**Burn-in test socket, hinged lid, for a 3 × 3 mm QFN16**

**Who needs it and why**
- Test houses run chips for hours in an oven on burn-in boards. The chip must connect without solder and come out unmarked.
- Operators load by hand with tweezers or a vacuum pen. The chip must drop in without force, and the tweezers must not reach the contact tips.

**The chip (JEDEC MO-220 VEED)**
- Body 2.9 to 3.1 mm square, 0.75 to 1.0 mm thick.
- Four pads a side at 0.5 mm pitch, each 0.25 × 0.4 mm, centred 1.3 mm from the middle.
- Exposed ground pad, 1.6 mm square, to be connected too.

**The board**
- 1.6 mm thick, through-hole soldered, then washed with alcohol.
- The hole pattern is ours to set, with holes at least 1.0 mm apart between centres.
- The socket must enter one way only.
- Two 1.4 × 4 mm thread-forming screws come with each board site.

**Targets**
- Site: 26 × 45 mm, lid open or shut.
- Height when shut: 23 mm. Mass: 12 g at most.
- Force on each signal pad: 0.15 to 0.30 N.
- 1 A and 50 milliohm at most per contact; 1,000 megohm between neighbours at 500 V.
- Lid springs open by itself to between 90 and 120 degrees, and clicks shut.
- Closing and release: 20 N at most, by thumb or finger.
- −55 to 155 °C, with nothing that fumes in the oven.

**Business**
- 20,000 a year. Mid-priced: cost matters, but after reliable contact.
- Other QFN sizes will follow, so keep as much tooling common as possible.
- We mould and assemble small connectors. Our moulded diameters hold 0.035 mm each way at best.

# The design

**1. What the brief amounts to**

Sixteen pads at 0.15 to 0.30 N need 2.4 to 4.8 N in all, plus the ground contact. The thickness may vary by 0.25 mm, which is more than I want such small contacts to bend, so thickness and contact stroke must be kept apart. The hand may put 20 N on lid or latch, and that must not pass through soldered tails.

Heights below count from the board, and positions from the chip's axis, with the hinge toward −y.

**2. Contacts: flat blades, with the tails spread out**

A straight spring probe under each pad would put the board holes 0.5 mm apart, and the board needs 1.0 mm. A stamped contact can carry its tail elsewhere. Tails stand 2.5, 3.5 or 4.5 mm from the middle, so the nearest holes are 1.12 mm apart (1.0 by 0.5 mm). This takes three blanks, which differ only in tail position: eight inner, four middle and four outer.

Each is a flat blank of 0.15 mm beryllium copper, standing on edge. Without bends there is no spring-back to scatter the tip heights. Neighbours are 0.35 mm apart, and the carrier's 0.33 mm ribs stand between their feet.

The beam reaches 3.87 mm from root to tip and bends 0.2 mm. I estimate 0.23 N. At the root, 0.23 × 3.87 over 0.15 × 0.29²/6 gives about 420 MPa; the strip yields at 930 MPa.

The exposed pad gets a bought spring probe, pressed 0.2 of its 0.4 mm travel.

**3. A floating chip seat**

With a fixed seat the tips would stand 0.2 mm proud, under the tweezers. Instead the chip lies in a guide plate that four springs hold up against hooks of the base. Raised, the seat is 0.05 mm above the tips. When the lid presses, the plate sinks 0.25 mm and stops on four pillars of the carrier. The stops set the contact stroke at 0.2 mm, whatever the chip's thickness.

The pocket is 3.14 mm square, with a funnel above. The smallest body can sit 0.12 mm off centre. The plate's tip slots are 0.22 mm wide, so a tip can stray another 0.035 mm. The sum is 0.155 mm, and a tip leaves its pad at 0.20 mm. That margin is thin. Two diagonal pillars therefore fit their sockets with 0.1 mm of play, the least that our 0.035 mm tolerance on each diameter allows with safety. The other two have 0.2 mm.

Our tolerance sets both sizes. A 3.12 mm pocket could come out at 3.085 mm, too tight for a 3.1 mm chip; this one keeps at least 3.105 mm. With pocket and slots at their widest the sum is 0.1375 + 0.0525 = 0.19 mm, where 0.26 mm slots would give 0.21 mm and lose the pad. The 0.01 mm left must also cover slots and pads out of place, so contact with the smallest chips is not assured: the guide plate needs a way to centre them, which has to be worked out and tested. So has the plate's movement, as it may rub on the tips: the close pillars let it shift 0.05 mm, the slots only 0.035 mm.

**4. A sprung pressure pad**

A rigid boss set for a 0.75 mm chip would push a 1.0 mm chip 0.25 mm further. With no stop, the contacts would bend 0.45 mm and see about 950 MPa, past yield. With the stop, the lid would not shut.

So the boss sits on a pad with four springs behind it. It rocks on a cross pin to lie flat on the chip.

- Preload: 4 springs × 2.7 mm × 0.6 N/mm = 6.5 N.
- Contacts 3.7 N, probe 0.4 N and guide springs 1.1 N: 5.2 N together.

The plate therefore reaches its stop before the pad gives. Chips of 0.75 to 1.0 mm lift the pad 0.5 to 0.75 mm, of 1.1 mm available, and the force is 7.7 to 8.3 N.

**5. Lid and hinge within the site**

Open at 120 degrees, the lid would need about 45 mm of site, which leaves nothing. I stop it at 104 degrees, where its arms lie on a sloped land of the base.

A torsion spring on the hinge pin opens it. It has 11 turns of 0.45 mm wire, about 4 N mm per radian. Wound 25 degrees ahead, it gives 1.7 N mm open and 8.9 N mm shut.

Lid, base and pad are PEI, which stays rigid at 155 °C. A zinc lid of the same 2 cm³ would weigh 13 g, more than the whole allowance.

**6. A pivoted latch in the lid's front**

A finger lever on top would have only 2.7 mm under the height limit. Flexing hooks in the latch's place would bend about 1 mm over 8.35 mm at 1.2 mm thick, a strain of 2.6 % on each cycle. That is too much for glass-filled PPS.

So a rigid latch of that resin turns on its own pin, against two springs. Its hooks overlap the base's ledges by 1.0 mm and clear them by nearly 0.6 mm when the thumb tail is pressed fully. The shut lid stands 0.3 mm above the base, which leaves overtravel for the hooks to snap in.

**7. Into the board**

Posts of 1.5 and 2.0 mm let the socket in one way only. Together with the two screws at the latch end they carry the thumb's push on latch and lid. No screw holds the hinge end, so a pull straight up on the open lid would still load the tails. This is still open: the base needs a hold-down at that end, or one of the two screws moved there, before release. Channels 0.3 mm high under the base let the wash through.

**8. Other chip sizes**

The base has 48 spare tail holes. Lid, latch, pins and most springs can stay, and so can the base at 0.5 mm pitch with an even number of pads a side, up to eight; the guide plate, pad and contacts, and for more pads the carrier and the pad springs, are new. Six pads a side already take 24 × 0.23 + 0.4 + 1.1 = 7.0 N, above the pad's preload of 6.5 N.

**Making**

- **Base, lid, pad (PEI) and latch (PPS-GF40):** injection moulding. Pin holes and ledges open sideways for slides; the thick hinge ears are cored.
- **Carrier and guide plate (PPS-GF40):** injection moulding without slides. This resin flows into the 0.33 mm ribs. Windows over the base's hooks avoid undercuts.
- **Contacts, 320,000 a year:** progressive stamping, then gold plating. That number pays for the tool.
- **Pins (420 stainless):** ground wire, chamfered, with a 2 mm knurl at one end. The knurl is 1.61 mm in a 1.53 mm hole, so it grips by 0.02 to 0.14 mm over both tolerances. Turning pieces have 1.7 mm holes and run without grease.
- **Springs:** coiled stainless wire.
- **Bought:** the ground probe.

**Assembly**

1. Press 16 contacts into the carrier by their shoulders.
2. Stand the probe in the base and lower the carrier over four pegs. The pegs engage before the tails reach their funnels. Heat-stake the pegs.
3. Drop in four guide springs and snap the guide plate over them.
4. Put springs and pad into the lid; press in the pad pin.
5. Add latch springs and latch; press in the latch pin.
6. Line up lid, torsion spring and base; press in the hinge pin.
7. Close on a dummy chip and test latching, continuity and insulation.

**Check against the brief**

| Target | Verdict |
|---|---|
| Site 26 × 45 mm | Met: 23 × 41 mm, including the open lid and the latch's swing |
| Height 23 mm | Met: 20.3 mm |
| Mass 12 g | Estimated at 10 g; to be weighed |
| Chips 0.75 to 1.0 mm thick | Met: they lift the pad 0.5 to 0.75 mm, of 1.1 mm available |
| Chips 2.9 to 3.1 mm square | To be tested: with the smallest, a tip can stray 0.19 mm of the 0.20 mm at which it leaves its pad, so only 0.01 mm is left for slots and pads out of place; the guide plate must centre small chips better |
| Ground pad connected | Met: sprung probe, pressed 0.2 of its 0.4 mm travel |
| Chip unmarked | To be tested: the tips wipe the pads slightly |
| No-force loading | To be tested: the tips are 0.05 mm below the seat, and the largest chip keeps 3.14 − 0.035 − 3.1 = 0.005 mm of play in the tightest pocket |
| Tweezers kept off the tips | Not met yet: the tips lie level with the pocket's floor, so tweezers pushed into an empty pocket can still touch them, and a push of more than about 0.8 N sinks the plate and bares them. The plate must rest higher, so that the tips lie sunk in their slots, and resist such a push; the height, and hooks, springs and lid arms to suit, have to be worked out |
| 0.15 to 0.30 N per pad | 0.23 N estimated; to be tested |
| 1 A, 50 milliohm | To be tested; the beam is about 9 milliohm |
| 1,000 megohm at 500 V | To be tested |
| Opens 90 to 120 degrees | Met: 104 degrees; the click on shutting is to be tested |
| 20 N to close and release | To be tested: release at the thumb tail's ridge is estimated at 8 N, or 13 N at high friction; see below. Closing with a finger over the chip takes about 8.3 + 8.9 / 11.3 = 9.1 N, to which overtravel and the hooks' ramps add |
| Holes 1.0 mm apart, one-way entry, washing | Met: 1.12 mm, unequal posts, 0.3 mm channels |
| −55 to 155 °C, no fumes | Resins suit it and no grease is used; creep and contact force to be tested hot |
| Common tooling | Met for lid, latch, pins and most springs; for the pad springs, only up to four pads a side; for the base, only at 0.5 mm pitch with an even number of pads a side, up to eight |
| Cost | Not costed; pieces, tools and assembly have to be priced for 20,000 a year |

**Weak spots**

- Release needs an estimated 7 N at the tail's top edge and 18 N at its middle, at a friction of 0.35. At 0.5 only the top edge frees the latch, at about 11 N. A ridge along that edge, 1 mm high and 1 mm proud, therefore takes the thumb. At the ridge's middle, 0.5 mm below the edge, I estimate 8 N, or 13 N at a friction of 0.5. A soft thumb may still bear partly on the tail below, which takes more force; this has to be tested.
- There is no second catch. The operator must ease the lid up, because a lid that flies open can throw the chip. Care alone is no cure: a second catch on the latch, or a brake at the hinge, has yet to be designed.
- Contacts cannot be replaced on the board; a worn socket is unsoldered whole.

The model that follows still has the low plate, and lacks the centring of small chips, the hold-down at the hinge end and the second catch or brake. All of these must be put right before it is released.

design.py (build123d, millimetres) builds the pieces and their assembly, and ends with product, the parts list, where each made piece names the folder of its shop programs. Its other words: bodies: what moves as one, the first standing still; joins: how the copies of a body hold; joints: a tree, each at 0 in the pose drawn; after: joints that move first; holds_by: the pair that keeps a setting, or hand, or load; stops: copies that meet at the end of a range; followers: pushed along until they touch; springs: their two ends; order: each copy with the way it comes from, and how far; show: about six seconds of the product at work; stands: false if it is held, hung or bolted down; mounted: what a wall, door or bench holds; set: formed after fitting; bends: pressed aside as the other moves; part_of: the larger machine; yearly: how many are made in a year; spec: the ratings, loads, sizes and flows of such a product; turn: leaves its place by turning; tolerances: datums, sizes and fits that matter, by piece.

FILE: design.py
"""Clamshell burn-in socket for a 3 x 3 mm QFN16. In each piece the hinge lies toward -y and the latch toward +y."""
from math import acos, atan2, cos, degrees, hypot, radians, sin, tan

from build123d import *


WIDTH, DRAFT = 23, 0.6
PLAY, NIP = 0.2, 0.05  # running and close clearance
MOULD_BAND, KNURL_BAND = 0.035, 0.025  # each way, on the diameters that grip or locate

# Steel pins: each is tight at both ends, by its shank on the left and by the tips of its knurl on the right
PIN_D, PIN_TIGHT, PIN_FREE, PIN_CHAMFER = 1.5, 1.48, 1.7, 0.15
PIVOT_PIN_L = 22.8
PAD_PIN_L, KNURL_D, KNURL_HOLE, KNURL_L = 20, 1.61, 1.53, 2

# Chip seat to JEDEC MO-220 VEED: body 2.9 to 3.1 square, four pads a side, 0.3 to 0.5 long
PITCH, POCKET, TIP_R = 0.5, 3.14, 1.33
LANES = [(i - 1.5) * PITCH for i in range(4)]
SIDES = [Rot(Z=90 * i) for i in range(4)]

# Base; heights count from the board
BASE_H, FRONT, REAR = 10.5, 11.5, -12.9
EDGE_CHAMFER, HEEL_CHAMFER, EAR_R = 0.4, 3, 1.5
STANDOFF, FEET_GAP = 0.3, 11.6
FLOOR_Z = 1.5
WELL_WIDE, WELL_LONG = (20.2, 15), (14.7, 19)
RECESS_W, RECESS_DEPTH = 8, 2.8
BAY_W, BAY_Y, APRON_Z = 11.2, 10.1, 8.2
POST_SLOPE = [(9.8, BASE_H), (10.4, 9.2), (10.5, APRON_Z)]
CORNER_X, CORNER_Y, CORNER_Z, CORNER_R = 8.4, 8.3, 3.4, 0.4
LEDGE_Y, LEDGE_Z, LAND, LIP_R = 9.5, 6.5, 0.3, 0.2
UNDERCUT = 5  # of the ledges: their lips bear on the hooks' roots, in line with the latch pin
HINGE_Y, HINGE_Z, END_PLAY = -11.3, 8.7, 0.15
STOP_Y = -12
EAR_CORE, EAR_CORE_AT, EAR_CORE_H = (1.8, 2.4), (9.3, -10), 6.5
POSTS, POST_L = {(-9.2, 3): 1.5, (9.2, 3): 2}, 2.8  # unequal, so that they enter the board one way only
PILOT_D, PILOT_AT, PILOT_H = 1.2, (9.3, 9.3), 2.8  # for the board's two 1.4 thread-forming screws
PEG_D, PEG_HOLE, HEAD_D, HEAD_H, HEAD_Z = 1.5, 1.6, 2.3, 0.4, 5.2
TAIL_HOLE, TAIL_FUNNEL, TAIL_ROWS = (0.8, 0.3), (0.7, 0.5), (2.5, 3.5, 4.5)
LANE_ROWS = [TAIL_ROWS[i] for i in (0, 2, 1, 0)]
SPARE_ROWS, SPARE_COUNT = [(7.5, PITCH), (6.5, -PITCH)], 6  # empty tail holes
SNAP_W, SNAP_T, SNAP_FLARE, BARB, BARB_H = 1.1, 1.05, 0.1, 0.35, 0.9

# Guide plate
GUIDE, GUIDE_T, GUIDE_CUT = (18.7, 16.6), 1.9, 2.1
SLAB, SLAB_Y, SLAB_T = (13.6, 18.2), 0.2, 1
KEY_R, KEY_Y = 1, 9.5
MOUTH, MOUTH_STEP, POCKET_WALL, RELIEF_D, CROSS_W = 5.4, 6.1, 0.5, 0.7, 0.6
NOTCH_W, NOTCH_SPAN = 1.8, 5.8
TIP_SLOT, TIP_SLOT_R = (1, 0.22), 1.6
TIP_FUNNEL, VAULT_X, VAULT_W, VAULT_H = (0.4, 0.25), 1.8, 2.2, 0.7
WINDOW, WINDOW_X, WINDOW_Y, SHOULDER_T = (1.3, 1.9), 7.55, 6, 0.8
LABEL, LABEL_X, LABEL_DEPTH = (1.4, 8), -8.1, 0.15
INDEX_W, INDEX_DEPTH, INDEX_Y = 1.1, 1.5, -3.6
ARROW_R, ARROW_AT = 0.6, (-4.4, 0.75)  # points at pad 1
STROKE = 0.2  # of the contacts, when the plate lies on the pillars
FLOAT = NIP + STROKE
SEAT_Z = BASE_H - GUIDE_T
SLAB_Z = SEAT_Z - SLAB_T
BARB_Z = SEAT_Z + SHOULDER_T
SNAP_Y = WINDOW_Y + WINDOW[1] / 2 - BARB - NIP

# Carrier
DECK, DECK_Z, DECK_TOP, LEAD_IN = 14, 3.2, 5.8, 0.25
PILLAR_D, PILLAR_PITCH, PILLAR_PLAY = 3.9, 7.6, 0.1
PILLAR_TOP = SEAT_Z + VAULT_H - FLOAT
SOCKET_D = PILLAR_D - 2 * (SLAB_Z - FLOAT - DECK_TOP) * tan(radians(DRAFT))  # at its mouth, without play
PILLARS = GridLocations(PILLAR_PITCH, PILLAR_PITCH, 2, 2).local_locations
SHANK_SLOT, GROOVE_FUNNEL = (0.6, 0.17), (0.28, 0.25)

# Contacts
STRIP_T, TIP_W, TAIL_W, TAIL_L, CONTACT_FILLET = 0.15, 0.25, 0.45, 2.3, 0.1
TIP_Z = SEAT_Z - NIP
KNEE_Z, ROOT_X, ROOT_Z, BEAM_H, ROOT_R = 6.7, 5.2, 8.6, 0.32, 0.25
FOOT_X, FOOT_L, FOOT_H, STEM_W = 4.1, 4.6, 1, 0.6
TANG_X, TANG_W, TANG_H = 6.05, 0.66, 0.7
FOOT_Z = DECK_TOP - FOOT_H

# Ground probe, a bought spring pin
PLUNGER_D, PLUNGER_L, PROBE_TRAVEL, PROBE_TAIL_D = 0.7, 2.5, 0.4, 0.7
BARREL_D, BARREL_TOP, COLLAR_D = 1.1, 7.1, 1.8

# Lid; heights count from its underside
LID_GAP, LID_H, LID_FRONT, LID_REAR = 0.3, 9.5, 11.1, -7.8
LID_CHAMFER, LID_FILLET = 1.3, 0.4
LID_Z = BASE_H + LID_GAP
AXIS_Z = HINGE_Z - LID_Z
OPEN = 104
KNUCKLE_R, KNUCKLE_X, KNUCKLE_W, THRUST_D = 1.9, 5.2, 3.5, 3.4
ARM_H, ARM_R, ARM_LEAN, NECK_R = 5.5, 3.5, 2, 2
CHEEK_X, CHEEK_Z = 8.1, 1.75
LUG_SLOT_W, LUG_SLOT_Y = 3, 7.2
LATCH_Y, LATCH_Z = 9.7, 4
PAD_PIN_Z, ACCESS_D = 3.7, 2.1
ROOM_W, ROOF_Z, ROOF_R = 16, 7.5, 0.8
LEG_HOLE, LEG_HOLE_Z = (0.8, 1.2), 1.2

# Pressure pad; heights count from its face
PAD, PAD_T = (19.8, 11.8), 1.2
BOSS, BOSS_H, BOSS_FLARE, BOSS_R, VENT_D = 2.8, 2.2, 0.3, 0.1, 0.8
PAD_NOTCH, PAD_NOTCH_X = (3, 1.5), 7.35
PAD_LABEL, PAD_LABEL_X, PAD_INDEX_R = (1.5, 5.8), -7.35, 0.7
PAD_LIFT, PAD_ROCK = 1.1, 3  # for chips 0.5 to 1.2 thick
PAD_EAR, PAD_EAR_X, PAD_EAR_H = (1.5, 4), 7, 5.7
SPINE_W, SPINE_H = 2.8, 0.7

# Latch; sizes count from its pin
LATCH_FACE, LATCH_BACK, LATCH_TOP, LATCH_FILLET = 1.5, 0.3, 5.3, 0.3
THUMB_RIDGE = 1  # high and proud, along the tail's top edge, where the thumb needs the least force
SHOULDER_Z, SKIRT_Z, SKIRT_BEVEL, SKIRT_LAND = -2.7, -5.5, 1.4, 0.5
HOOK_W, HOOK_NOSE, HOOK_H = 2.7, 1.1, 1.4
LUG_R, LUG_APEX = 2, 2.5
GATE_RECESS, GATE_DEPTH, GATE_Z = 1.4, 0.3, 1.7
LATCH_REST, LATCH_SWING = 3, 11
CATCH_Z = LEDGE_Z - LID_Z - LATCH_Z - NIP
STEP_Y = LATCH_Y + LATCH_BACK - LATCH_Z * tan(radians(LATCH_REST))
END_WALL_Y, RIB_H = 8.7, 0.8
RIB_Y = END_WALL_Y - LATCH_Y + LATCH_TOP * sin(radians(LATCH_SWING - LATCH_REST))

# Coil springs: the pad presses with 6.5 N or more, against 5.2 N of contacts, probe and guide springs
PAD_SPRING_PITCH, SPIGOT_H, PAD_SPIGOT_H, ROOF_SPIGOT_H = 6.6, 0.7, 1.2, 2.5
LATCH_SPRING_PITCH, LATCH_SPRING_Y, LATCH_SPRING_Z = 5, 7.15, 3.3
GUIDE_SPRING = dict(wire=0.2, outer=2.2, active_coils=6, free_length=4.4, fitted_length=SEAT_Z + VAULT_H - HEAD_Z - HEAD_H)
PAD_SPRING = dict(wire=0.3, outer=3, active_coils=6, free_length=9, fitted_length=ROOF_Z - PAD_T)
LATCH_SPRING = dict(wire=0.2, outer=2, active_coils=5, free_length=4.6, fitted_length=3)

# Torsion spring
WIRE_D, COIL_R, COIL_PITCH, COIL_X, COILS = 0.45, 1.4, 0.5, -3, 11
LEG_TIP_Y, BASE_LEG, PRELOAD, COIL_LEAN = -6.7, 3.2, 25, 60
COIL_AT = Vector(COIL_R - (WIRE_D + PIN_D) / 2, 0).rotate(Axis.Z, COIL_LEAN)  # its legs press the coil against the pin

# The open lid's arms lie flat on a sloped land of the sill, behind STOP_Y
OVER = radians(OPEN - 90 - ARM_LEAN)
SILL_Z = HINGE_Z - KNUCKLE_R / cos(OVER) - (HINGE_Y - STOP_Y) * tan(OVER)


def leg_angle(y, z, side):
    """Slope of the spring leg that leaves the coil on the left (1) or right (-1) of the leg's own direction, seen from +x, and bears at y, z from the hinge."""
    y, z = y - COIL_AT.X, z - COIL_AT.Y
    return degrees(atan2(z, y) + side * acos((COIL_R + WIRE_D / 2) / hypot(y, z))) - side * 90


LEG_TIP = Vector(LEG_TIP_Y - HINGE_Y, LEG_HOLE_Z + LEG_HOLE[1] / 2 - AXIS_Z).rotate(Axis.Z, OPEN)
LID_LEG = ((LEG_TIP - COIL_AT).length**2 - (COIL_R + WIRE_D / 2)**2)**0.5
LID_LEG_ANGLE = leg_angle(LEG_TIP.X, LEG_TIP.Y, 1)
BASE_LEG_ANGLE = leg_angle(-WELL_LONG[1] / 2 - HINGE_Y, SILL_Z - HINGE_Z, -1)
WRAP = 360 * COILS + 180 + BASE_LEG_ANGLE - LID_LEG_ANGLE


def drafted(d, length):
    return d - 2 * length * tan(radians(DRAFT))


def tapered(d, start, end):
    """A drafted round on the z axis, d across at its start."""
    length = abs(end - start)
    return Solid.make_cone(d / 2, drafted(d, length) / 2, length, Plane((0, 0, start), z_dir=(0, 0, end - start)))


def spigot_r(spring):
    return (spring["outer"] - PLAY) / 2 - spring["wire"]


def guide_outline(gap=0):
    with BuildSketch() as outline:
        Rectangle(GUIDE[0] + gap, GUIDE[1] + gap)
        chamfer(outline.vertices(), GUIDE_CUT)
    return outline.sketch


def funnel(slot, mouth, depth):
    """Lead-in across a slot that lies along x; its mouth is at z = 0."""
    with BuildPart() as lead_in:
        with BuildSketch(Plane.YZ):
            Polygon((mouth / 2, 0), (-mouth / 2, 0), (-slot[1] / 2, -depth), (slot[1] / 2, -depth), align=None)
        extrude(amount=slot[0] / 2, both=True)
    return lead_in.part


def pin_seat(y, z):
    with BuildPart() as seat:
        for d, reach in ((PIN_TIGHT, -WIDTH), (KNURL_HOLE, WIDTH)):
            with BuildSketch(Plane.YZ), Locations((y, z)):
                Circle(d / 2)
            extrude(amount=reach)
    return seat.part


def make_base(staked=True):
    """Its four pegs are moulded long: they pilot the carrier before the tails arrive, and are heat-staked over it."""
    guide_room = guide_outline(PLAY)
    with BuildPart() as hooks:
        for z, flare in ((FLOOR_Z, SNAP_FLARE), (BARB_Z, 0)):
            with BuildSketch(Plane.XY.offset(z)), Locations((WINDOW_X, SNAP_Y - flare)):
                Rectangle(SNAP_W + 2 * flare, SNAP_T + 4 * flare, align=(Align.CENTER, Align.MAX))
        loft(ruled=True)
        with BuildSketch(Plane.YZ.offset(WINDOW_X)), Locations((SNAP_Y, BARB_Z)):
            Polygon((-SNAP_T, 0), (BARB, 0), (BARB, LAND), (0, BARB_H), (-SNAP_T / 2, BARB_H), align=None)
        extrude(amount=SNAP_W / 2, both=True)
        mirror(about=Plane.YZ)
        mirror(about=Plane.XZ)
    with BuildPart() as base:
        with BuildSketch(), Locations((0, (FRONT + REAR) / 2)):
            Rectangle(WIDTH, FRONT - REAR)
        extrude(amount=BASE_H, taper=DRAFT)
        chamfer(base.edges().group_by(Axis.Z)[0].sort_by(Axis.Y)[0], HEEL_CHAMFER)
        fillet(base.edges().group_by(Axis.Z)[-1].sort_by(Axis.Y)[0], EAR_R)
        chamfer(base.edges().group_by(Axis.Z)[-1].filter_by(lambda e: abs(e.center().X) > CORNER_X), EDGE_CHAMFER)
        # Well for the carrier and the guide plate
        with BuildSketch(Plane.XY.offset(BASE_H)):
            Rectangle(*WELL_WIDE)
            Rectangle(*WELL_LONG)
            Rectangle(BAY_W, BAY_Y, align=(Align.CENTER, Align.MIN))
            add(guide_room)
        extrude(amount=FLOOR_Z - BASE_H, taper=DRAFT, mode=Mode.SUBTRACT)
        # Gap between the hinge ears, keyway, and the land that stops the lid
        with BuildSketch(Plane.XY.offset(BASE_H)):
            Rectangle(WELL_LONG[0], WIDTH, align=(Align.CENTER, Align.MAX))
            with Locations((0, KEY_Y)):
                Circle(KEY_R + PLAY)
        extrude(amount=SILL_Z - BASE_H, taper=DRAFT, mode=Mode.SUBTRACT)
        with BuildSketch(Plane.YZ):
            Polygon((STOP_Y, SILL_Z), (REAR, SILL_Z), (REAR, SILL_Z - (STOP_Y - REAR) * tan(OVER)), align=None)
        extrude(amount=WELL_LONG[0] / 2 - END_PLAY, both=True, mode=Mode.SUBTRACT)
        # Side recesses and low front wall
        with BuildSketch(Plane.XY.offset(BASE_H)):
            Rectangle(2 * WIDTH, RECESS_W)
        extrude(amount=-RECESS_DEPTH, taper=DRAFT, mode=Mode.SUBTRACT)
        with BuildSketch(Plane.XY.offset(BASE_H)):
            Rectangle(BAY_W, WIDTH, align=(Align.CENTER, Align.MIN))
        extrude(amount=APRON_Z - BASE_H, taper=DRAFT, mode=Mode.SUBTRACT)
        with BuildSketch(Plane.YZ):
            Polygon(*POST_SLOPE, (FRONT, APRON_Z), (FRONT, BASE_H), align=None)
        extrude(amount=WIDTH, both=True, mode=Mode.SUBTRACT)
        # Ramps and catch ledges
        with BuildSketch(Plane.YZ.offset(CORNER_X), Plane.YZ.offset(-WIDTH / 2)) as corner:
            Polygon((CORNER_Y, BASE_H), (LEDGE_Y, LEDGE_Z + LAND), (LEDGE_Y, LEDGE_Z),
                    (CORNER_Y, LEDGE_Z + (LEDGE_Y - CORNER_Y) * tan(radians(UNDERCUT))),
                    (CORNER_Y, CORNER_Z), (FRONT, CORNER_Z), (FRONT, BASE_H), align=None)
            fillet(corner.vertices().sort_by_distance((LEDGE_Y, LEDGE_Z))[0], LIP_R)
        extrude(amount=WIDTH / 2 - CORNER_X, mode=Mode.SUBTRACT)
        for x in (-CORNER_X, CORNER_X):
            fillet(base.edges().sort_by_distance((x, (CORNER_Y + LEDGE_Y) / 2, (BASE_H + LEDGE_Z) / 2))[0], CORNER_R)
        add(pin_seat(HINGE_Y, HINGE_Z), mode=Mode.SUBTRACT)
        # Washing gap between the feet, and cored ears
        with BuildSketch():
            Rectangle(FEET_GAP, 2 * WIDTH)
            Rectangle(2 * WIDTH, FEET_GAP)
        extrude(amount=STANDOFF, mode=Mode.SUBTRACT)
        with BuildSketch():
            with Locations(EAR_CORE_AT):
                Rectangle(*EAR_CORE)
            mirror(about=Plane.YZ)
        extrude(amount=EAR_CORE_H, taper=DRAFT, mode=Mode.SUBTRACT)
        # Posts and screws carry the hand's force into the board, past the soldered tails
        for place, d in POSTS.items():
            with BuildSketch(Plane.XY.offset(STANDOFF)), Locations(place):
                Circle(d / 2)
            extrude(amount=-STANDOFF - POST_L)
        chamfer(base.edges().group_by(Axis.Z)[0], LEAD_IN)
        with BuildSketch():
            with Locations(PILOT_AT):
                Circle(PILOT_D / 2)
            mirror(about=Plane.YZ)
        extrude(amount=PILOT_H, mode=Mode.SUBTRACT)
        # Floor: holes for the tails, a window under each barb, and the pegs
        with BuildSketch():
            Circle((PROBE_TAIL_D + PLAY) / 2)
            with Locations(*SIDES):
                with Locations(*zip(LANE_ROWS, LANES)):
                    Rectangle(*TAIL_HOLE)
                with Locations(*SPARE_ROWS), GridLocations(0, len(TAIL_ROWS) * PITCH, 1, SPARE_COUNT):
                    Rectangle(*TAIL_HOLE)
            with GridLocations(2 * WINDOW_X, 2 * (SNAP_Y - SNAP_FLARE) + SNAP_W, 2, 2):
                Rectangle(SNAP_W + 2 * SNAP_FLARE, SNAP_W)
        extrude(amount=FLOOR_Z, mode=Mode.SUBTRACT)
        with Locations(Pos(Z=FLOOR_Z)), Locations(*SIDES), Locations(*zip(LANE_ROWS, LANES)):
            add(funnel(TAIL_HOLE, *TAIL_FUNNEL), mode=Mode.SUBTRACT)
        with Locations(*PILLARS):
            add(tapered(PEG_D, FLOOR_Z, HEAD_Z))
        end_d = HEAD_D if staked else drafted(PEG_D, HEAD_Z - FLOOR_Z)
        with BuildSketch(Plane.XY.offset(HEAD_Z)), Locations(*PILLARS):
            Circle(end_d / 2)
        extrude(amount=HEAD_H * (HEAD_D / end_d)**2)
        add(hooks.part)
    return base.part


def make_carrier():
    groove = (FOOT_L + PLAY, SHANK_SLOT[1])
    with BuildPart() as carrier:
        with BuildSketch(Plane.XY.offset(DECK_Z)):
            RectangleRounded(DECK, DECK, (DECK - PILLAR_PITCH) / 2)
        extrude(amount=DECK_TOP - DECK_Z)
        # Pillars that guide and stop the guide plate, and legs under them
        for start, end in ((DECK_TOP, PILLAR_TOP), (DECK_Z, FLOOR_Z)):
            with Locations(*PILLARS):
                add(tapered(PILLAR_D, start, end))
        chamfer(carrier.edges().group_by(Axis.Z)[-1], LEAD_IN)
        # Spring pockets, and holes for the base's pegs and the probe's barrel
        with Locations(*PILLARS):
            add(tapered(GUIDE_SPRING["outer"] + PLAY, PILLAR_TOP, HEAD_Z), mode=Mode.SUBTRACT)
            add(tapered(PEG_HOLE, FLOOR_Z, HEAD_Z), mode=Mode.SUBTRACT)
        chamfer(carrier.edges().group_by(Axis.Z)[0].group_by(SortBy.LENGTH)[0], LEAD_IN)
        with Locations(Pos(Z=DECK_Z) * Rot(X=180)):
            CounterSinkHole((BARREL_D + NIP) / 2, BARREL_D / 2 + PIN_CHAMFER, counter_sink_angle=90)
        # Close grooves hold the contacts upright; under them, slots for tails and tangs
        with BuildSketch(Plane.XY.offset(DECK_TOP)), PolarLocations(FOOT_X, 4), GridLocations(0, PITCH, 1, len(LANES)):
            Rectangle(*groove)
        extrude(amount=-FOOT_H, mode=Mode.SUBTRACT)
        with Locations(Pos(Z=DECK_TOP)), PolarLocations(FOOT_X, 4), GridLocations(0, PITCH, 1, len(LANES)):
            add(funnel(groove, *GROOVE_FUNNEL), mode=Mode.SUBTRACT)
        with BuildSketch(), Locations(*SIDES), Locations(*zip(LANE_ROWS, LANES), *[(TANG_X, lane) for lane in LANES]):
            Rectangle(*SHANK_SLOT)
        extrude(amount=DECK_TOP, mode=Mode.SUBTRACT)
    return carrier.part


def make_contact(row):
    """Flat as stamped: x from the chip's axis, y from the board. The beam's root stands as high as the tip,
    so a clamped chip presses the tip down by STROKE, with 0.23 N, and it wipes only 0.05 inward."""
    inner, outer, stem = TIP_R - TIP_W / 2, TIP_R + TIP_W / 2, ROOT_X + STEM_W
    hanging = (Align.CENTER, Align.MAX)
    with BuildPart() as contact:
        with BuildSketch() as flat:
            # Foot; its outer end is a free shoulder, on which the tang is pressed home
            with Locations((FOOT_X, DECK_TOP)):
                Rectangle(FOOT_L, FOOT_H, align=hanging)
            for x, end in ((row, -TAIL_L), (TANG_X, DECK_Z)):
                with Locations((x, DECK_TOP)):
                    RectangleRounded(TAIL_W, DECK_TOP - end, STRIP_T, align=hanging)
            fillet(flat.vertices().filter_by(lambda v: v.Y > FOOT_Z - NIP and v.X < TANG_X), CONTACT_FILLET)
            barb = [(TAIL_W / 2, 0), (TANG_W / 2, TANG_H - PLAY), (TANG_W / 2, TANG_H)]
            with Locations((TANG_X, DECK_Z + PLAY)):
                Polygon(*barb, *[(-x, y) for x, y in barb[::-1]], align=None)
            # Stem, tapered beam and tip
            Polygon((ROOT_X, DECK_TOP), (stem, DECK_TOP), (stem, ROOT_Z + BEAM_H), (ROOT_X, ROOT_Z + BEAM_H),
                    (outer, KNEE_Z + BEAM_H), (outer, TIP_Z - TIP_W / 2), (inner, TIP_Z - TIP_W / 2), (inner, KNEE_Z),
                    (ROOT_X, ROOT_Z), align=None)
            for corner, radius in (((ROOT_X, ROOT_Z), ROOT_R), ((ROOT_X, DECK_TOP), ROOT_R), ((stem, ROOT_Z), ROOT_R),
                                   ((outer, KNEE_Z + BEAM_H), CONTACT_FILLET), ((inner, KNEE_Z), CONTACT_FILLET)):
                fillet(flat.vertices().sort_by_distance(corner)[0], radius)
            with Locations((TIP_R, TIP_Z)):
                Circle(TIP_W / 2, align=hanging)
        extrude(amount=STRIP_T)
    return contact.part


def make_inner_contact():
    return make_contact(TAIL_ROWS[0])


def make_middle_contact():
    return make_contact(TAIL_ROWS[1])


def make_outer_contact():
    return make_contact(TAIL_ROWS[2])


def make_guide_plate():
    outline = guide_outline()
    with BuildPart() as guide:
        extrude(outline, GUIDE_T, taper=DRAFT)
        # Pocket: upright walls, funnel, tweezer notches and corner reliefs
        with BuildSketch(Plane.XY.offset(POCKET_WALL)):
            Rectangle(POCKET, POCKET)
        with BuildSketch(Plane.XY.offset(GUIDE_T)):
            Rectangle(MOUTH, MOUTH)
        loft(mode=Mode.SUBTRACT)
        with BuildSketch():
            Rectangle(POCKET, POCKET)
            Rectangle(NOTCH_SPAN, NOTCH_W)
            Rectangle(NOTCH_W, NOTCH_SPAN)
            with GridLocations(POCKET, POCKET, 2, 2):
                Circle(RELIEF_D / 2)
            with Locations((GUIDE[0] / 2, INDEX_Y)):
                SlotOverall(2 * INDEX_DEPTH, INDEX_W)
            with GridLocations(2 * WINDOW_X, 2 * WINDOW_Y - BARB, 2, 2):
                Rectangle(WINDOW[0], WINDOW[1] - BARB)
        extrude(amount=GUIDE_T, mode=Mode.SUBTRACT)
        # Shoulders in the windows, for the base's barbs
        with BuildSketch(Plane.XY.offset(SHOULDER_T)), GridLocations(2 * WINDOW_X, 2 * WINDOW_Y, 2, 2):
            Rectangle(*WINDOW)
        extrude(amount=GUIDE_T, mode=Mode.SUBTRACT)
        with BuildSketch(Plane.XY.offset(GUIDE_T)):
            Rectangle(MOUTH, MOUTH_STEP)
            with Locations((LABEL_X, 0)):
                Rectangle(*LABEL)
            with Locations(ARROW_AT):
                RegularPolygon(ARROW_R, 3)
        extrude(amount=-LABEL_DEPTH, mode=Mode.SUBTRACT)
        # Floor slab with its key and the slots that guide the tips
        with BuildSketch():
            with Locations((0, SLAB_Y)):
                Rectangle(*SLAB)
            with Locations((0, KEY_Y - KEY_R)):
                SlotCenterToCenter(2 * KEY_R, 2 * KEY_R, rotation=90)
            Circle((PLUNGER_D + PLAY) / 2, mode=Mode.SUBTRACT)
            with PolarLocations(TIP_SLOT_R, 4), GridLocations(0, PITCH, 1, len(LANES)):
                Rectangle(*TIP_SLOT, mode=Mode.SUBTRACT)
        extrude(amount=-SLAB_T)
        # The chip is clamped on a cross that stands proud of the pocket's floor
        with BuildSketch():
            Rectangle(POCKET, POCKET)
            for turn in (45, -45):
                Rectangle(2 * POCKET, CROSS_W, rotation=turn, mode=Mode.SUBTRACT)
        extrude(amount=-NIP, mode=Mode.SUBTRACT)
        # Underside: funnels for the tips, and vaults over the contacts' beams
        with Locations(Pos(Z=-SLAB_T) * Rot(X=180)), PolarLocations(TIP_SLOT_R, 4), GridLocations(0, PITCH, 1, len(LANES)):
            add(funnel(TIP_SLOT, *TIP_FUNNEL), mode=Mode.SUBTRACT)
        with BuildSketch(*[Plane(side * Plane.XZ.location) for side in SIDES]):
            end = ROOT_X + STEM_W + LEAD_IN
            Polygon((VAULT_X, -SLAB_T), (end, -SLAB_T), (end, VAULT_H), (ROOT_X, VAULT_H), align=None)
        extrude(amount=VAULT_W / 2, both=True, mode=Mode.SUBTRACT)
        # Sockets for the carrier's pillars: a diagonal pair fits closely and centres the pocket on the tips
        for place, play in zip(PILLARS, (PILLAR_PLAY, PLAY, PLAY, PILLAR_PLAY)):
            add(place * tapered(SOCKET_D + play, -SLAB_T, VAULT_H), mode=Mode.SUBTRACT)
    return guide.part


def countersink(side):
    """At the right (1) or left (-1) mouth of the pad pin's hole."""
    return Solid.make_cone(ACCESS_D / 2, 0, ACCESS_D / 2, Plane((side * WIDTH / 2, 0, PAD_PIN_Z), z_dir=(-side, 0, 0)))


def make_lid():
    axis = Vector(HINGE_Y, AXIS_Z)
    heel = axis + Vector(-KNUCKLE_R, 0).rotate(Axis.Z, -ARM_LEAN)
    elbow = (heel.X + (ARM_H - heel.Y) * tan(radians(ARM_LEAN)), ARM_H)
    with BuildPart() as lid:
        # Hinge arms and knuckles
        with BuildSketch(Plane.YZ) as arm:
            Polygon(heel, axis, (LID_REAR, 0), (LID_REAR + PLAY, ARM_H), elbow, align=None)
            fillet(arm.vertices().sort_by_distance(elbow)[0], ARM_R)
            with Locations(axis):
                Circle(KNUCKLE_R)
            fillet(arm.vertices().sort_by_distance((LID_REAR, 0))[1], NECK_R)
        extrude(amount=WIDTH / 2, both=True)
        with BuildPart(mode=Mode.INTERSECT):
            with BuildSketch(Plane.XY.offset(AXIS_Z)), GridLocations(2 * KNUCKLE_X, 0, 2, 1):
                Rectangle(KNUCKLE_W, 2 * WIDTH)
            extrude(amount=LID_H, both=True, taper=DRAFT)
        with BuildSketch(Plane.YZ.offset(KNUCKLE_X)), Locations(axis):
            Circle(THRUST_D / 2)
        mirror(extrude(amount=WELL_LONG[0] / 2 - END_PLAY - KNUCKLE_X), Plane.YZ)
        # Body
        with BuildSketch(), Locations((0, (LID_FRONT + LID_REAR) / 2)):
            Rectangle(WIDTH, LID_FRONT - LID_REAR)
        extrude(amount=LID_H, taper=DRAFT)
        chamfer(lid.edges().group_by(Axis.Z)[-1].sort_by(Axis.Y)[0], LID_CHAMFER)
        fillet(lid.edges().filter_by(lambda e: e.center().Y > 0 and e.center().Z > CHEEK_Z), LID_FILLET)
        # Recess for the pad, and room for its ears and springs
        for width, depth in ((PAD[0] + 2 * PLAY, PAD_T + PAD_LIFT), (ROOM_W, ROOF_Z)):
            with BuildSketch():
                Rectangle(width, PAD[1] + 2 * PLAY)
            extrude(amount=depth, taper=DRAFT, mode=Mode.SUBTRACT)
        fillet(lid.edges(Select.LAST).group_by(Axis.Z)[-1], ROOF_R)
        with BuildSketch(Plane.XY.offset(ROOF_Z)), GridLocations(PAD_SPRING_PITCH, PAD_SPRING_PITCH, 2, 2):
            Circle(spigot_r(PAD_SPRING))
        extrude(amount=-ROOF_SPIGOT_H, taper=DRAFT)
        # Latch bay: the end wall stops the thumb tail, the step under the cheeks stops the hooks
        with BuildSketch(Plane.XY.offset(LID_H)):
            with Locations((0, END_WALL_Y)):
                Rectangle(2 * CHEEK_X, LID_H, align=(Align.CENTER, Align.MIN))
            with Locations((0, LUG_SLOT_Y)), GridLocations(2 * CHEEK_X - LUG_SLOT_W, 0, 2, 1):
                Rectangle(LUG_SLOT_W, LID_H, align=(Align.CENTER, Align.MIN))
        extrude(amount=-LID_H, taper=DRAFT, mode=Mode.SUBTRACT)
        with BuildSketch(), Locations((0, STEP_Y)):
            Rectangle(WIDTH, LID_H, align=(Align.CENTER, Align.MIN))
        extrude(amount=CHEEK_Z, mode=Mode.SUBTRACT)
        with BuildSketch(Plane.XZ.offset(-LATCH_SPRING_Y)), Locations((0, LATCH_Z + LATCH_SPRING_Z)):
            with GridLocations(LATCH_SPRING_PITCH, 0, 2, 1):
                Circle((LATCH_SPRING["outer"] + PLAY) / 2)
        extrude(amount=-LID_H, mode=Mode.SUBTRACT)
        # Holes for the three pins and the torsion spring's leg
        with BuildSketch(Plane.YZ), Locations(axis):
            Circle(PIN_FREE / 2)
        extrude(amount=WIDTH, both=True, mode=Mode.SUBTRACT)
        add([pin_seat(0, PAD_PIN_Z), pin_seat(LATCH_Y, LATCH_Z), countersink(1), countersink(-1)], mode=Mode.SUBTRACT)
        with BuildSketch(Plane.XZ), Locations((COIL_X, LEG_HOLE_Z)):
            Rectangle(*LEG_HOLE)
        extrude(amount=-LID_REAR, mode=Mode.SUBTRACT)
    return lid.part


def make_pressure_pad():
    with BuildPart() as pad:
        with BuildSketch():
            Rectangle(*PAD)
            with GridLocations(2 * PAD_NOTCH_X, PAD[1] - PAD_NOTCH[1], 2, 2):
                Rectangle(*PAD_NOTCH, mode=Mode.SUBTRACT)
            with Locations((PAD[0] / 2, 0)):
                Circle(PAD_INDEX_R, mode=Mode.SUBTRACT)
        extrude(amount=PAD_T)
        with BuildSketch(), Locations((PAD_LABEL_X, 0)):
            Rectangle(*PAD_LABEL)
        extrude(amount=LABEL_DEPTH, mode=Mode.SUBTRACT)
        # Boss that presses the chip
        with BuildSketch():
            Rectangle(BOSS, BOSS)
        extrude(amount=-BOSS_H, taper=DRAFT)
        fillet(pad.edges().group_by(Axis.Z)[0], BOSS_R)
        with BuildSketch():
            Rectangle(BOSS + 2 * BOSS_FLARE, BOSS + 2 * BOSS_FLARE)
        extrude(amount=-2 * BOSS_FLARE, taper=45)
        # Back: spine, spring spigots and slotted ears
        with BuildSketch(Plane.XY.offset(PAD_T)):
            Rectangle(2 * PAD_EAR_X, SPINE_W)
        extrude(amount=SPINE_H)
        with BuildSketch(Plane.XY.offset(PAD_T)), GridLocations(PAD_SPRING_PITCH, PAD_SPRING_PITCH, 2, 2):
            Circle(spigot_r(PAD_SPRING))
        extrude(amount=PAD_SPIGOT_H)
        chamfer(pad.edges().group_by(Axis.Z)[-1], SPIGOT_H)
        with BuildSketch(Plane.XY.offset(PAD_T)), GridLocations(2 * PAD_EAR_X, 0, 2, 1):
            Rectangle(*PAD_EAR)
        extrude(amount=PAD_EAR_H - PAD_T, taper=DRAFT)
        with BuildSketch(Plane.YZ), Locations((0, PAD_PIN_Z - (PAD_LIFT + PIN_FREE - PIN_D) / 2)):
            SlotCenterToCenter(PAD_LIFT, PIN_FREE, rotation=90)
        extrude(amount=WIDTH, both=True, mode=Mode.SUBTRACT)
        Hole(VENT_D / 2)
    return pad.part


def make_latch():
    """The catch faces are square to the plate, so they draw from the mould; at rest they lean in by LATCH_REST."""
    tail_w, tip_z, nose_y = 2 * (CHEEK_X - PLAY), CATCH_Z - HOOK_H, LATCH_BACK - HOOK_NOSE
    lug_w = LUG_SLOT_W - 2 * PLAY
    with BuildPart() as latch:
        with BuildSketch(Plane.YZ) as side:
            Polygon((LATCH_FACE, tip_z), (LATCH_FACE, LATCH_TOP), (RIB_Y, LATCH_TOP), (RIB_Y, LATCH_TOP - RIB_H),
                    (LATCH_BACK, LATCH_TOP - RIB_H), (LATCH_BACK, CATCH_Z), (nose_y, CATCH_Z),
                    (nose_y, CATCH_Z - LAND), (0, tip_z), align=None)
            fillet(side.vertices().sort_by_distance((LATCH_BACK, CATCH_Z))[0], LIP_R)
            fillet(side.vertices().group_by(Axis.X)[-1], LATCH_FILLET)
            with Locations((LATCH_FACE, LATCH_TOP)):
                Rectangle(2 * THUMB_RIDGE, THUMB_RIDGE, align=(Align.CENTER, Align.MAX))
            fillet(side.vertices().group_by(Axis.X)[-1], LATCH_FILLET)
        extrude(amount=WIDTH / 2, both=True)
        # Shoulders beside the thumb tail, and the bevelled skirt between the hooks
        with BuildSketch(Plane.XY.offset(SHOULDER_Z)), GridLocations(WIDTH, 0, 2, 1):
            Rectangle(WIDTH - tail_w, WIDTH)
        extrude(amount=LID_H, mode=Mode.SUBTRACT)
        with BuildSketch(Plane.YZ):
            Polygon((nose_y, tip_z), (LATCH_FACE, tip_z), (LATCH_FACE, SKIRT_Z), (LATCH_FACE - SKIRT_LAND, SKIRT_Z),
                    (LATCH_BACK, SKIRT_Z + SKIRT_BEVEL), (nose_y, SKIRT_Z + SKIRT_BEVEL), align=None)
        extrude(amount=WIDTH / 2 - HOOK_W, both=True, mode=Mode.SUBTRACT)
        # Pivot lugs, which run out as gussets on tail and skirt
        with BuildSketch(Plane.YZ.offset(tail_w / 2 - lug_w), Plane.YZ.offset(-tail_w / 2)) as lug:
            Polygon((LATCH_BACK, -LATCH_Z), (LATCH_BACK, LATCH_TOP), (-LUG_APEX, 0), align=None)
            fillet(lug.vertices().sort_by(Axis.X)[0], LUG_R)
        extrude(amount=lug_w)
        with BuildSketch(Plane.YZ):
            Circle(PIN_FREE / 2)
        extrude(amount=WIDTH, both=True, mode=Mode.SUBTRACT)
        with BuildSketch(Plane.XZ.offset(-LATCH_BACK)), Locations((0, LATCH_SPRING_Z)):
            with GridLocations(LATCH_SPRING_PITCH, 0, 2, 1):
                Circle(spigot_r(LATCH_SPRING))
        extrude(amount=SPIGOT_H, taper=LATCH_SWING)
        with BuildSketch(Plane.XZ.offset(-LATCH_FACE)), Locations((0, GATE_Z)):
            Rectangle(GATE_RECESS, GATE_RECESS)
        extrude(amount=GATE_DEPTH, mode=Mode.SUBTRACT)
    return latch.part


def steel_pin_profile(length):
    """Radius and height; a straight knurl at the trailing end bites into the resin."""
    r, knurl, end = PIN_D / 2, KNURL_D / 2, length / 2
    return [(0, -end), (r - PIN_CHAMFER, -end), (r, PIN_CHAMFER - end), (r, end - KNURL_L),
            (knurl, end - KNURL_L + LAND), (knurl, end - PIN_CHAMFER), (r - PIN_CHAMFER, end), (0, end)]


def make_pin(profile):
    with BuildPart() as pin:
        with BuildSketch(Plane.XZ):
            Polygon(*profile, align=None)
        revolve(axis=Axis.Z)
    return pin.part


def make_pivot_pin():
    return make_pin(steel_pin_profile(PIVOT_PIN_L))


def make_pad_pin():
    return make_pin(steel_pin_profile(PAD_PIN_L))


def make_probe_barrel():
    """Its collar is trapped between the base's floor and the carrier."""
    tail, collar, r, bore = PROBE_TAIL_D / 2, COLLAR_D / 2, BARREL_D / 2, (PLUNGER_D + NIP) / 2
    bottom = TIP_Z - PLUNGER_L - PROBE_TRAVEL
    return make_pin([(0, -TAIL_L), (tail - PIN_CHAMFER, -TAIL_L), (tail, PIN_CHAMFER - TAIL_L), (tail, FLOOR_Z),
                     (collar, FLOOR_Z), (collar, DECK_Z - NIP), (r, DECK_Z - NIP), (r, BARREL_TOP - LAND),
                     (bore + NIP, BARREL_TOP), (bore, BARREL_TOP), (bore, bottom), (0, bottom)])


def make_probe_plunger():
    r, bottom = PLUNGER_D / 2, TIP_Z - PLUNGER_L
    return make_pin([(0, bottom), (r, bottom), (r, TIP_Z - NIP), (r - NIP, TIP_Z), (0, TIP_Z)])


def make_coil(spring):
    with BuildPart() as coil:
        with BuildSketch():
            Circle(spring["outer"] / 2)
            Circle(spring["outer"] / 2 - spring["wire"], mode=Mode.SUBTRACT)
        extrude(amount=spring["fitted_length"])
    return coil.part


def make_guide_spring():
    return make_coil(GUIDE_SPRING)


def make_pad_spring():
    return make_coil(PAD_SPRING)


def make_latch_spring():
    return make_coil(LATCH_SPRING)


def torsion_path():
    """Lid leg, coil about z, base leg."""
    coil = Helix(COIL_PITCH, COIL_PITCH * WRAP / 360, COIL_R)
    return Line((COIL_R, -LID_LEG), coil @ 0), coil, Line(coil @ 1, coil @ 1 + Vector(0, BASE_LEG).rotate(Axis.Z, WRAP))


def make_torsion_spring():
    lid_leg, coil, base_leg = torsion_path()
    path = Wire([lid_leg, *[coil.trim(i / COILS, (i + 1) / COILS) for i in range(COILS)], base_leg])
    with BuildPart() as spring:
        with BuildSketch(Plane(path @ 0, z_dir=path % 0)):
            Circle(WIRE_D / 2)
        sweep(path=path, is_frenet=True)
    return spring.part


OPENED = Pos(0, HINGE_Y, HINGE_Z) * Rot(X=OPEN) * Pos(0, -HINGE_Y, -AXIS_Z)
HEEL = Vector(0, REAR + HEEL_CHAMFER, 0)
SPAN = (OPENED * Pos(0, LID_REAR + LID_H * tan(radians(DRAFT)) + LID_CHAMFER, LID_H)).position - HEEL
BASE = Rot(X=degrees(atan2(SPAN.Z, -SPAN.Y))) * Pos(-HEEL)
LID = BASE * OPENED
HINGE = BASE * Pos(0, HINGE_Y, HINGE_Z)
LATCH = LID * Pos(0, LATCH_Y, LATCH_Z) * Rot(X=-LATCH_REST)
COIL = HINGE * Pos(0, COIL_AT.X, COIL_AT.Y) * Rot(X=90 + LID_LEG_ANGLE) * Plane.YZ.offset(COIL_X).location
SHUT = -OPEN - degrees(atan2(LID_GAP, STEP_Y - HINGE_Y))
CONTACTS = {row: [BASE * side * Pos(0, lane + STRIP_T / 2) * Rot(X=90)
                  for side in SIDES for lane, lane_row in zip(LANES, LANE_ROWS) if lane_row == row] for row in TAIL_ROWS}
GUIDE_SPRINGS = [BASE * Pos(Z=HEAD_Z + HEAD_H) * p for p in PILLARS]
PAD_SPRINGS = [LID * Pos(Z=PAD_T) * p for p in GridLocations(PAD_SPRING_PITCH, PAD_SPRING_PITCH, 2, 2)]
LATCH_SPRINGS = [LID * Pos(0, LATCH_SPRING_Y, LATCH_Z + LATCH_SPRING_Z) * p * Rot(X=-90)
                 for p in GridLocations(LATCH_SPRING_PITCH, 0, 2, 1)]


def at(place, x=0, y=0, z=0):
    return list((place * Pos(x, y, z)).position)


def way(place, x, y, z):
    return list((place * Pos(x, y, z)).position - place.position)


def copies(name, places):
    return [f"{name}-{i + 1}" for i in range(len(places))]


def seated(name, places, spring, under, over):
    return [{"copy": copy, "from": [under, at(place)], "to": [over, at(place, z=spring["fitted_length"])]}
            for copy, place in zip(copies(name, places), places)]


def held(band, rounds):
    return {"features": [{"at": point, "d": d, "size": [-band, band]} for point, d in rounds]}


if __name__ == "__main__":
    inner, middle, outer = make_inner_contact(), make_middle_contact(), make_outer_contact()
    guide_spring, pad_spring, latch_spring = make_guide_spring(), make_pad_spring(), make_latch_spring()
    pivot_pin = make_pivot_pin()
    assembly = Compound(children=[
        BASE * make_base(),  # Base-1
        BASE * make_carrier(),  # Carrier-1
        *[place * inner for place in CONTACTS[TAIL_ROWS[0]]],  # Inner contact
        *[place * middle for place in CONTACTS[TAIL_ROWS[1]]],  # Middle contact
        *[place * outer for place in CONTACTS[TAIL_ROWS[2]]],  # Outer contact
        BASE * make_probe_barrel(),  # Ground probe barrel-1
        BASE * make_probe_plunger(),  # Ground probe plunger-1
        *[place * guide_spring for place in GUIDE_SPRINGS],  # Guide spring
        BASE * Pos(Z=SEAT_Z) * make_guide_plate(),  # Guide plate-1
        HINGE * Rot(Y=90) * pivot_pin,  # Pivot pin-1
        COIL * make_torsion_spring(),  # Torsion spring-1
        LID * make_lid(),  # Lid-1
        LID * make_pressure_pad(),  # Pressure pad-1
        *[place * pad_spring for place in PAD_SPRINGS],  # Pad spring
        LID * Pos(Z=PAD_PIN_Z) * Rot(Y=90) * make_pad_pin(),  # Pad pin-1
        LATCH * make_latch(),  # Latch-1
        *[place * latch_spring for place in LATCH_SPRINGS],  # Latch spring
        LATCH * Rot(Y=90) * pivot_pin,  # Pivot pin-2
    ])

UP, INTO_LID, ACROSS = way(BASE, 0, 0, 1), way(LID, 0, 0, 1), [1, 0, 0]
CONTACT_SETS = [copies(f"{name} contact", CONTACTS[row]) for name, row in zip(("Inner", "Middle", "Outer"), TAIL_ROWS)]
RESIN = {"material": "PEI", "finish": "black plastic"}
FILLED = {"material": "PPS-GF40", "finish": "black plastic"}
# The contacts are C17200 strip, mill-hardened to a yield of 930 MPa or more; the name has no temper
GILDED = {"material": "beryllium copper", "finish": "gold", "flexible": True}
HARDENED = {"material": "stainless steel 420", "finish": "stainless steel"}
STAINLESS = {"material": "stainless steel 304", "finish": "stainless steel"}
PROBE = {"bought": "spring probe 1.1 x 7, plunger 0.7, solder tail, travel 0.4, 0.3 to 0.5 N, 2 A, 175 C",
         "material": "brass", "finish": "gold"}

product = {
    "name": "QFN16 clamshell burn-in socket",
    "yearly": 20000,
    "pieces": {
        "Base": {"folder": "base", **RESIN, "set": True},
        "Carrier": {"folder": "carrier", **FILLED},
        "Inner contact": {"folder": "inner_contact", **GILDED},
        "Middle contact": {"folder": "middle_contact", **GILDED},
        "Outer contact": {"folder": "outer_contact", **GILDED},
        "Ground probe barrel": {**PROBE, "grams": 0.06},
        "Ground probe plunger": {**PROBE, "grams": 0.01},
        "Guide plate": {"folder": "guide_plate", **FILLED},
        "Lid": {"folder": "lid", **RESIN},
        "Pressure pad": {"folder": "pressure_pad", **RESIN},
        "Latch": {"folder": "latch", **FILLED},
        "Pivot pin": {"folder": "pivot_pin", **HARDENED},
        "Pad pin": {"folder": "pad_pin", **HARDENED},
        "Guide spring": {"folder": "guide_spring", **STAINLESS},
        "Pad spring": {"folder": "pad_spring", **STAINLESS},
        "Latch spring": {"folder": "latch_spring", **STAINLESS},
        "Torsion spring": {"folder": "torsion_spring", "material": "stainless spring steel 301", "finish": "stainless steel"},
    },
    # Each spring lies between two bodies, and is listed with the one that carries it along
    "bodies": {"base": ["Base-1"], "guide": ["Guide plate-1"], "pad": ["Pressure pad-1"], "latch": ["Latch-1"],
               "plunger": ["Ground probe plunger-1"],
               "lid": ["Lid-1", "Pad pin-1", "Pivot pin-2", *copies("Pad spring", PAD_SPRINGS),
                       *copies("Latch spring", LATCH_SPRINGS)]},
    # Contacts hold by barbs and pins by knurls; the snap only keeps the floating guide plate captive
    "joins": [*[[copy, "Carrier-1", "press"] for copy in sum(CONTACT_SETS, [])],
              ["Base-1", "Carrier-1", "stake"], ["Guide plate-1", "Base-1", "snap"], ["Pivot pin-1", "Base-1", "press"],
              ["Pivot pin-2", "Lid-1", "press"], ["Pad pin-1", "Lid-1", "press"]],
    "joints": [
        # The torsion spring holds the lid open and the latch holds it shut. The thumb works the latch only to open:
        # on closing, the ramps push it aside
        {"name": "lid", "type": "hinge", "on": "base", "moves": "lid", "at": at(HINGE), "axis": ACROSS,
         "range": [SHUT, 0], "after": {"latch": LATCH_SWING}, "holds_by": ["Latch-1", "Base-1"]},
        {"name": "latch", "type": "hinge", "on": "lid", "moves": "latch", "at": at(LATCH), "axis": ACROSS,
         "range": [0, LATCH_SWING]},
        {"name": "pad", "type": "turn-slide", "on": "lid", "moves": "pad", "at": at(LID, z=PAD_PIN_Z), "axis": INTO_LID,
         "about": ACROSS, "range": {"slide": [0, PAD_LIFT], "turn": [-PAD_ROCK, PAD_ROCK]}},
        {"name": "guide", "type": "slide", "on": "base", "moves": "guide", "at": at(BASE, z=SEAT_Z), "axis": UP,
         "range": [-FLOAT, 0]},
        {"name": "probe", "type": "slide", "on": "base", "moves": "plunger", "at": at(BASE, z=BARREL_TOP), "axis": UP,
         "range": [-PROBE_TRAVEL, 0]},
    ],
    "stops": [
        {"joint": "lid", "at": 0, "between": ["Lid-1", "Base-1"]},
        {"joint": "lid", "at": SHUT, "between": ["Lid-1", "Base-1"]},
        {"joint": "latch", "at": 0, "between": ["Latch-1", "Lid-1"]},
        {"joint": "latch", "at": LATCH_SWING, "between": ["Latch-1", "Lid-1"]},
        {"joint": "pad.slide", "at": 0, "between": ["Pressure pad-1", "Pad pin-1"]},
        {"joint": "pad.slide", "at": PAD_LIFT, "between": ["Pressure pad-1", "Lid-1"]},
        {"joint": "guide", "at": 0, "between": ["Guide plate-1", "Base-1"]},
        {"joint": "guide", "at": -FLOAT, "between": ["Guide plate-1", "Carrier-1"]},
    ],
    # A chip under the boss holds the guide plate on its stop; empty, plate and tips sink only while the lid is pressed home
    "followers": [{"joint": "guide", "between": ["Guide plate-1", "Pressure pad-1"], "toward": 1}],
    "bends": [[copy, "Pressure pad-1"] for copy in sum(CONTACT_SETS, [])],
    "springs": [
        {"copy": "Torsion spring-1", "from": ["lid", at(COIL, *torsion_path()[0] @ 0)],
         "to": ["base", at(COIL, *torsion_path()[2] @ 1)]},
        *seated("Guide spring", GUIDE_SPRINGS, GUIDE_SPRING, "base", "guide"),
        *seated("Pad spring", PAD_SPRINGS, PAD_SPRING, "pad", "lid"),
        *seated("Latch spring", LATCH_SPRINGS, LATCH_SPRING, "lid", "latch"),
    ],
    "order": [
        {"put": ["Base-1"]},
        {"put": ["Ground probe barrel-1", "Ground probe plunger-1"], "from": UP, "travel": 15},
        {"group": "contact set", "steps": [
            {"put": ["Carrier-1"]},
            *[{"put": contacts, "from": UP, "travel": 12} for contacts in CONTACT_SETS]]},
        {"put": ["@contact set"], "from": UP, "travel": 15},
        {"put": copies("Guide spring", GUIDE_SPRINGS), "from": UP, "travel": 10},
        {"put": ["Guide plate-1"], "from": UP, "travel": 10},
        {"group": "cover", "steps": [
            {"put": ["Lid-1"]},
            {"put": copies("Pad spring", PAD_SPRINGS), "from": way(LID, 0, 0, -1), "travel": 12},
            {"put": ["Pressure pad-1"], "from": way(LID, 0, 0, -1), "travel": 12},
            {"put": ["Pad pin-1"], "from": ACROSS, "travel": 25},
            {"put": copies("Latch spring", LATCH_SPRINGS), "from": way(LID, 0, 1, 0), "travel": 8},
            {"put": ["Latch-1"], "from": way(LID, 0, 1, 0), "travel": 8},
            {"put": ["Pivot pin-2"], "from": ACROSS, "travel": 25},
            {"put": ["Torsion spring-1"], "from": way(COIL, 0, 1, 0), "travel": 10}]},
        {"put": ["@cover"], "from": way(BASE * Rot(X=BASE_LEG_ANGLE), 0, -1, 0), "travel": 15},
        {"put": ["Pivot pin-1"], "from": ACROSS, "travel": 25},
    ],
    "show": [
        {"move": {"lid": 12 - OPEN}, "seconds": 1.5},
        {"move": {"lid": SHUT, "latch": LATCH_SWING}, "seconds": 0.8},
        {"move": {"latch": 0}, "seconds": 0.3},
        {"move": {"lid": -OPEN}, "seconds": 1.2},
        {"move": {"latch": LATCH_SWING}, "seconds": 0.6},
        {"move": {"lid": 0}, "seconds": 1.2},
        {"move": {"latch": 0}, "seconds": 0.4},
    ],
    "tolerances": {
        "Pivot pin": held(KNURL_BAND, [([0, 0, (PIVOT_PIN_L - KNURL_L) / 2], KNURL_D)]),
        "Pad pin": held(KNURL_BAND, [([0, 0, (PAD_PIN_L - KNURL_L) / 2], KNURL_D)]),
        "Base": held(MOULD_BAND, [([WIDTH / 2 - KNURL_L, HINGE_Y, HINGE_Z], KNURL_HOLE)]),
        "Lid": held(MOULD_BAND, [([WIDTH / 2 - KNURL_L, y, z], KNURL_HOLE) for y, z in ((0, PAD_PIN_Z), (LATCH_Y, LATCH_Z))]),
        "Carrier": held(MOULD_BAND, [(at(p, z=SLAB_Z), SOCKET_D) for p in (PILLARS[0], PILLARS[-1])]),
        "Guide plate": held(MOULD_BAND, [(at(p), SOCKET_D + PILLAR_PLAY) for p in (PILLARS[0], PILLARS[-1])]),
    },
    "stands": False, "mounted": ["Base-1"], "part_of": "burn-in board",  # on its two posts, with the board's two screws
    "spec": {"mates": [["Guide plate-1", "QFN16 3x3 pocket, JEDEC MO-220", at(BASE, z=SEAT_Z), UP],
                       ["Base-1", "through-hole burn-in board 1.6", at(BASE), way(BASE, 0, 0, -1)]],
             "loads": [{"joint": "latch", "newtons": 20}, {"joint": "lid", "newtons": 20}, {"joint": "guide", "newtons": 14}],
             "range_c": [-55, 155], "grams": 10},
}
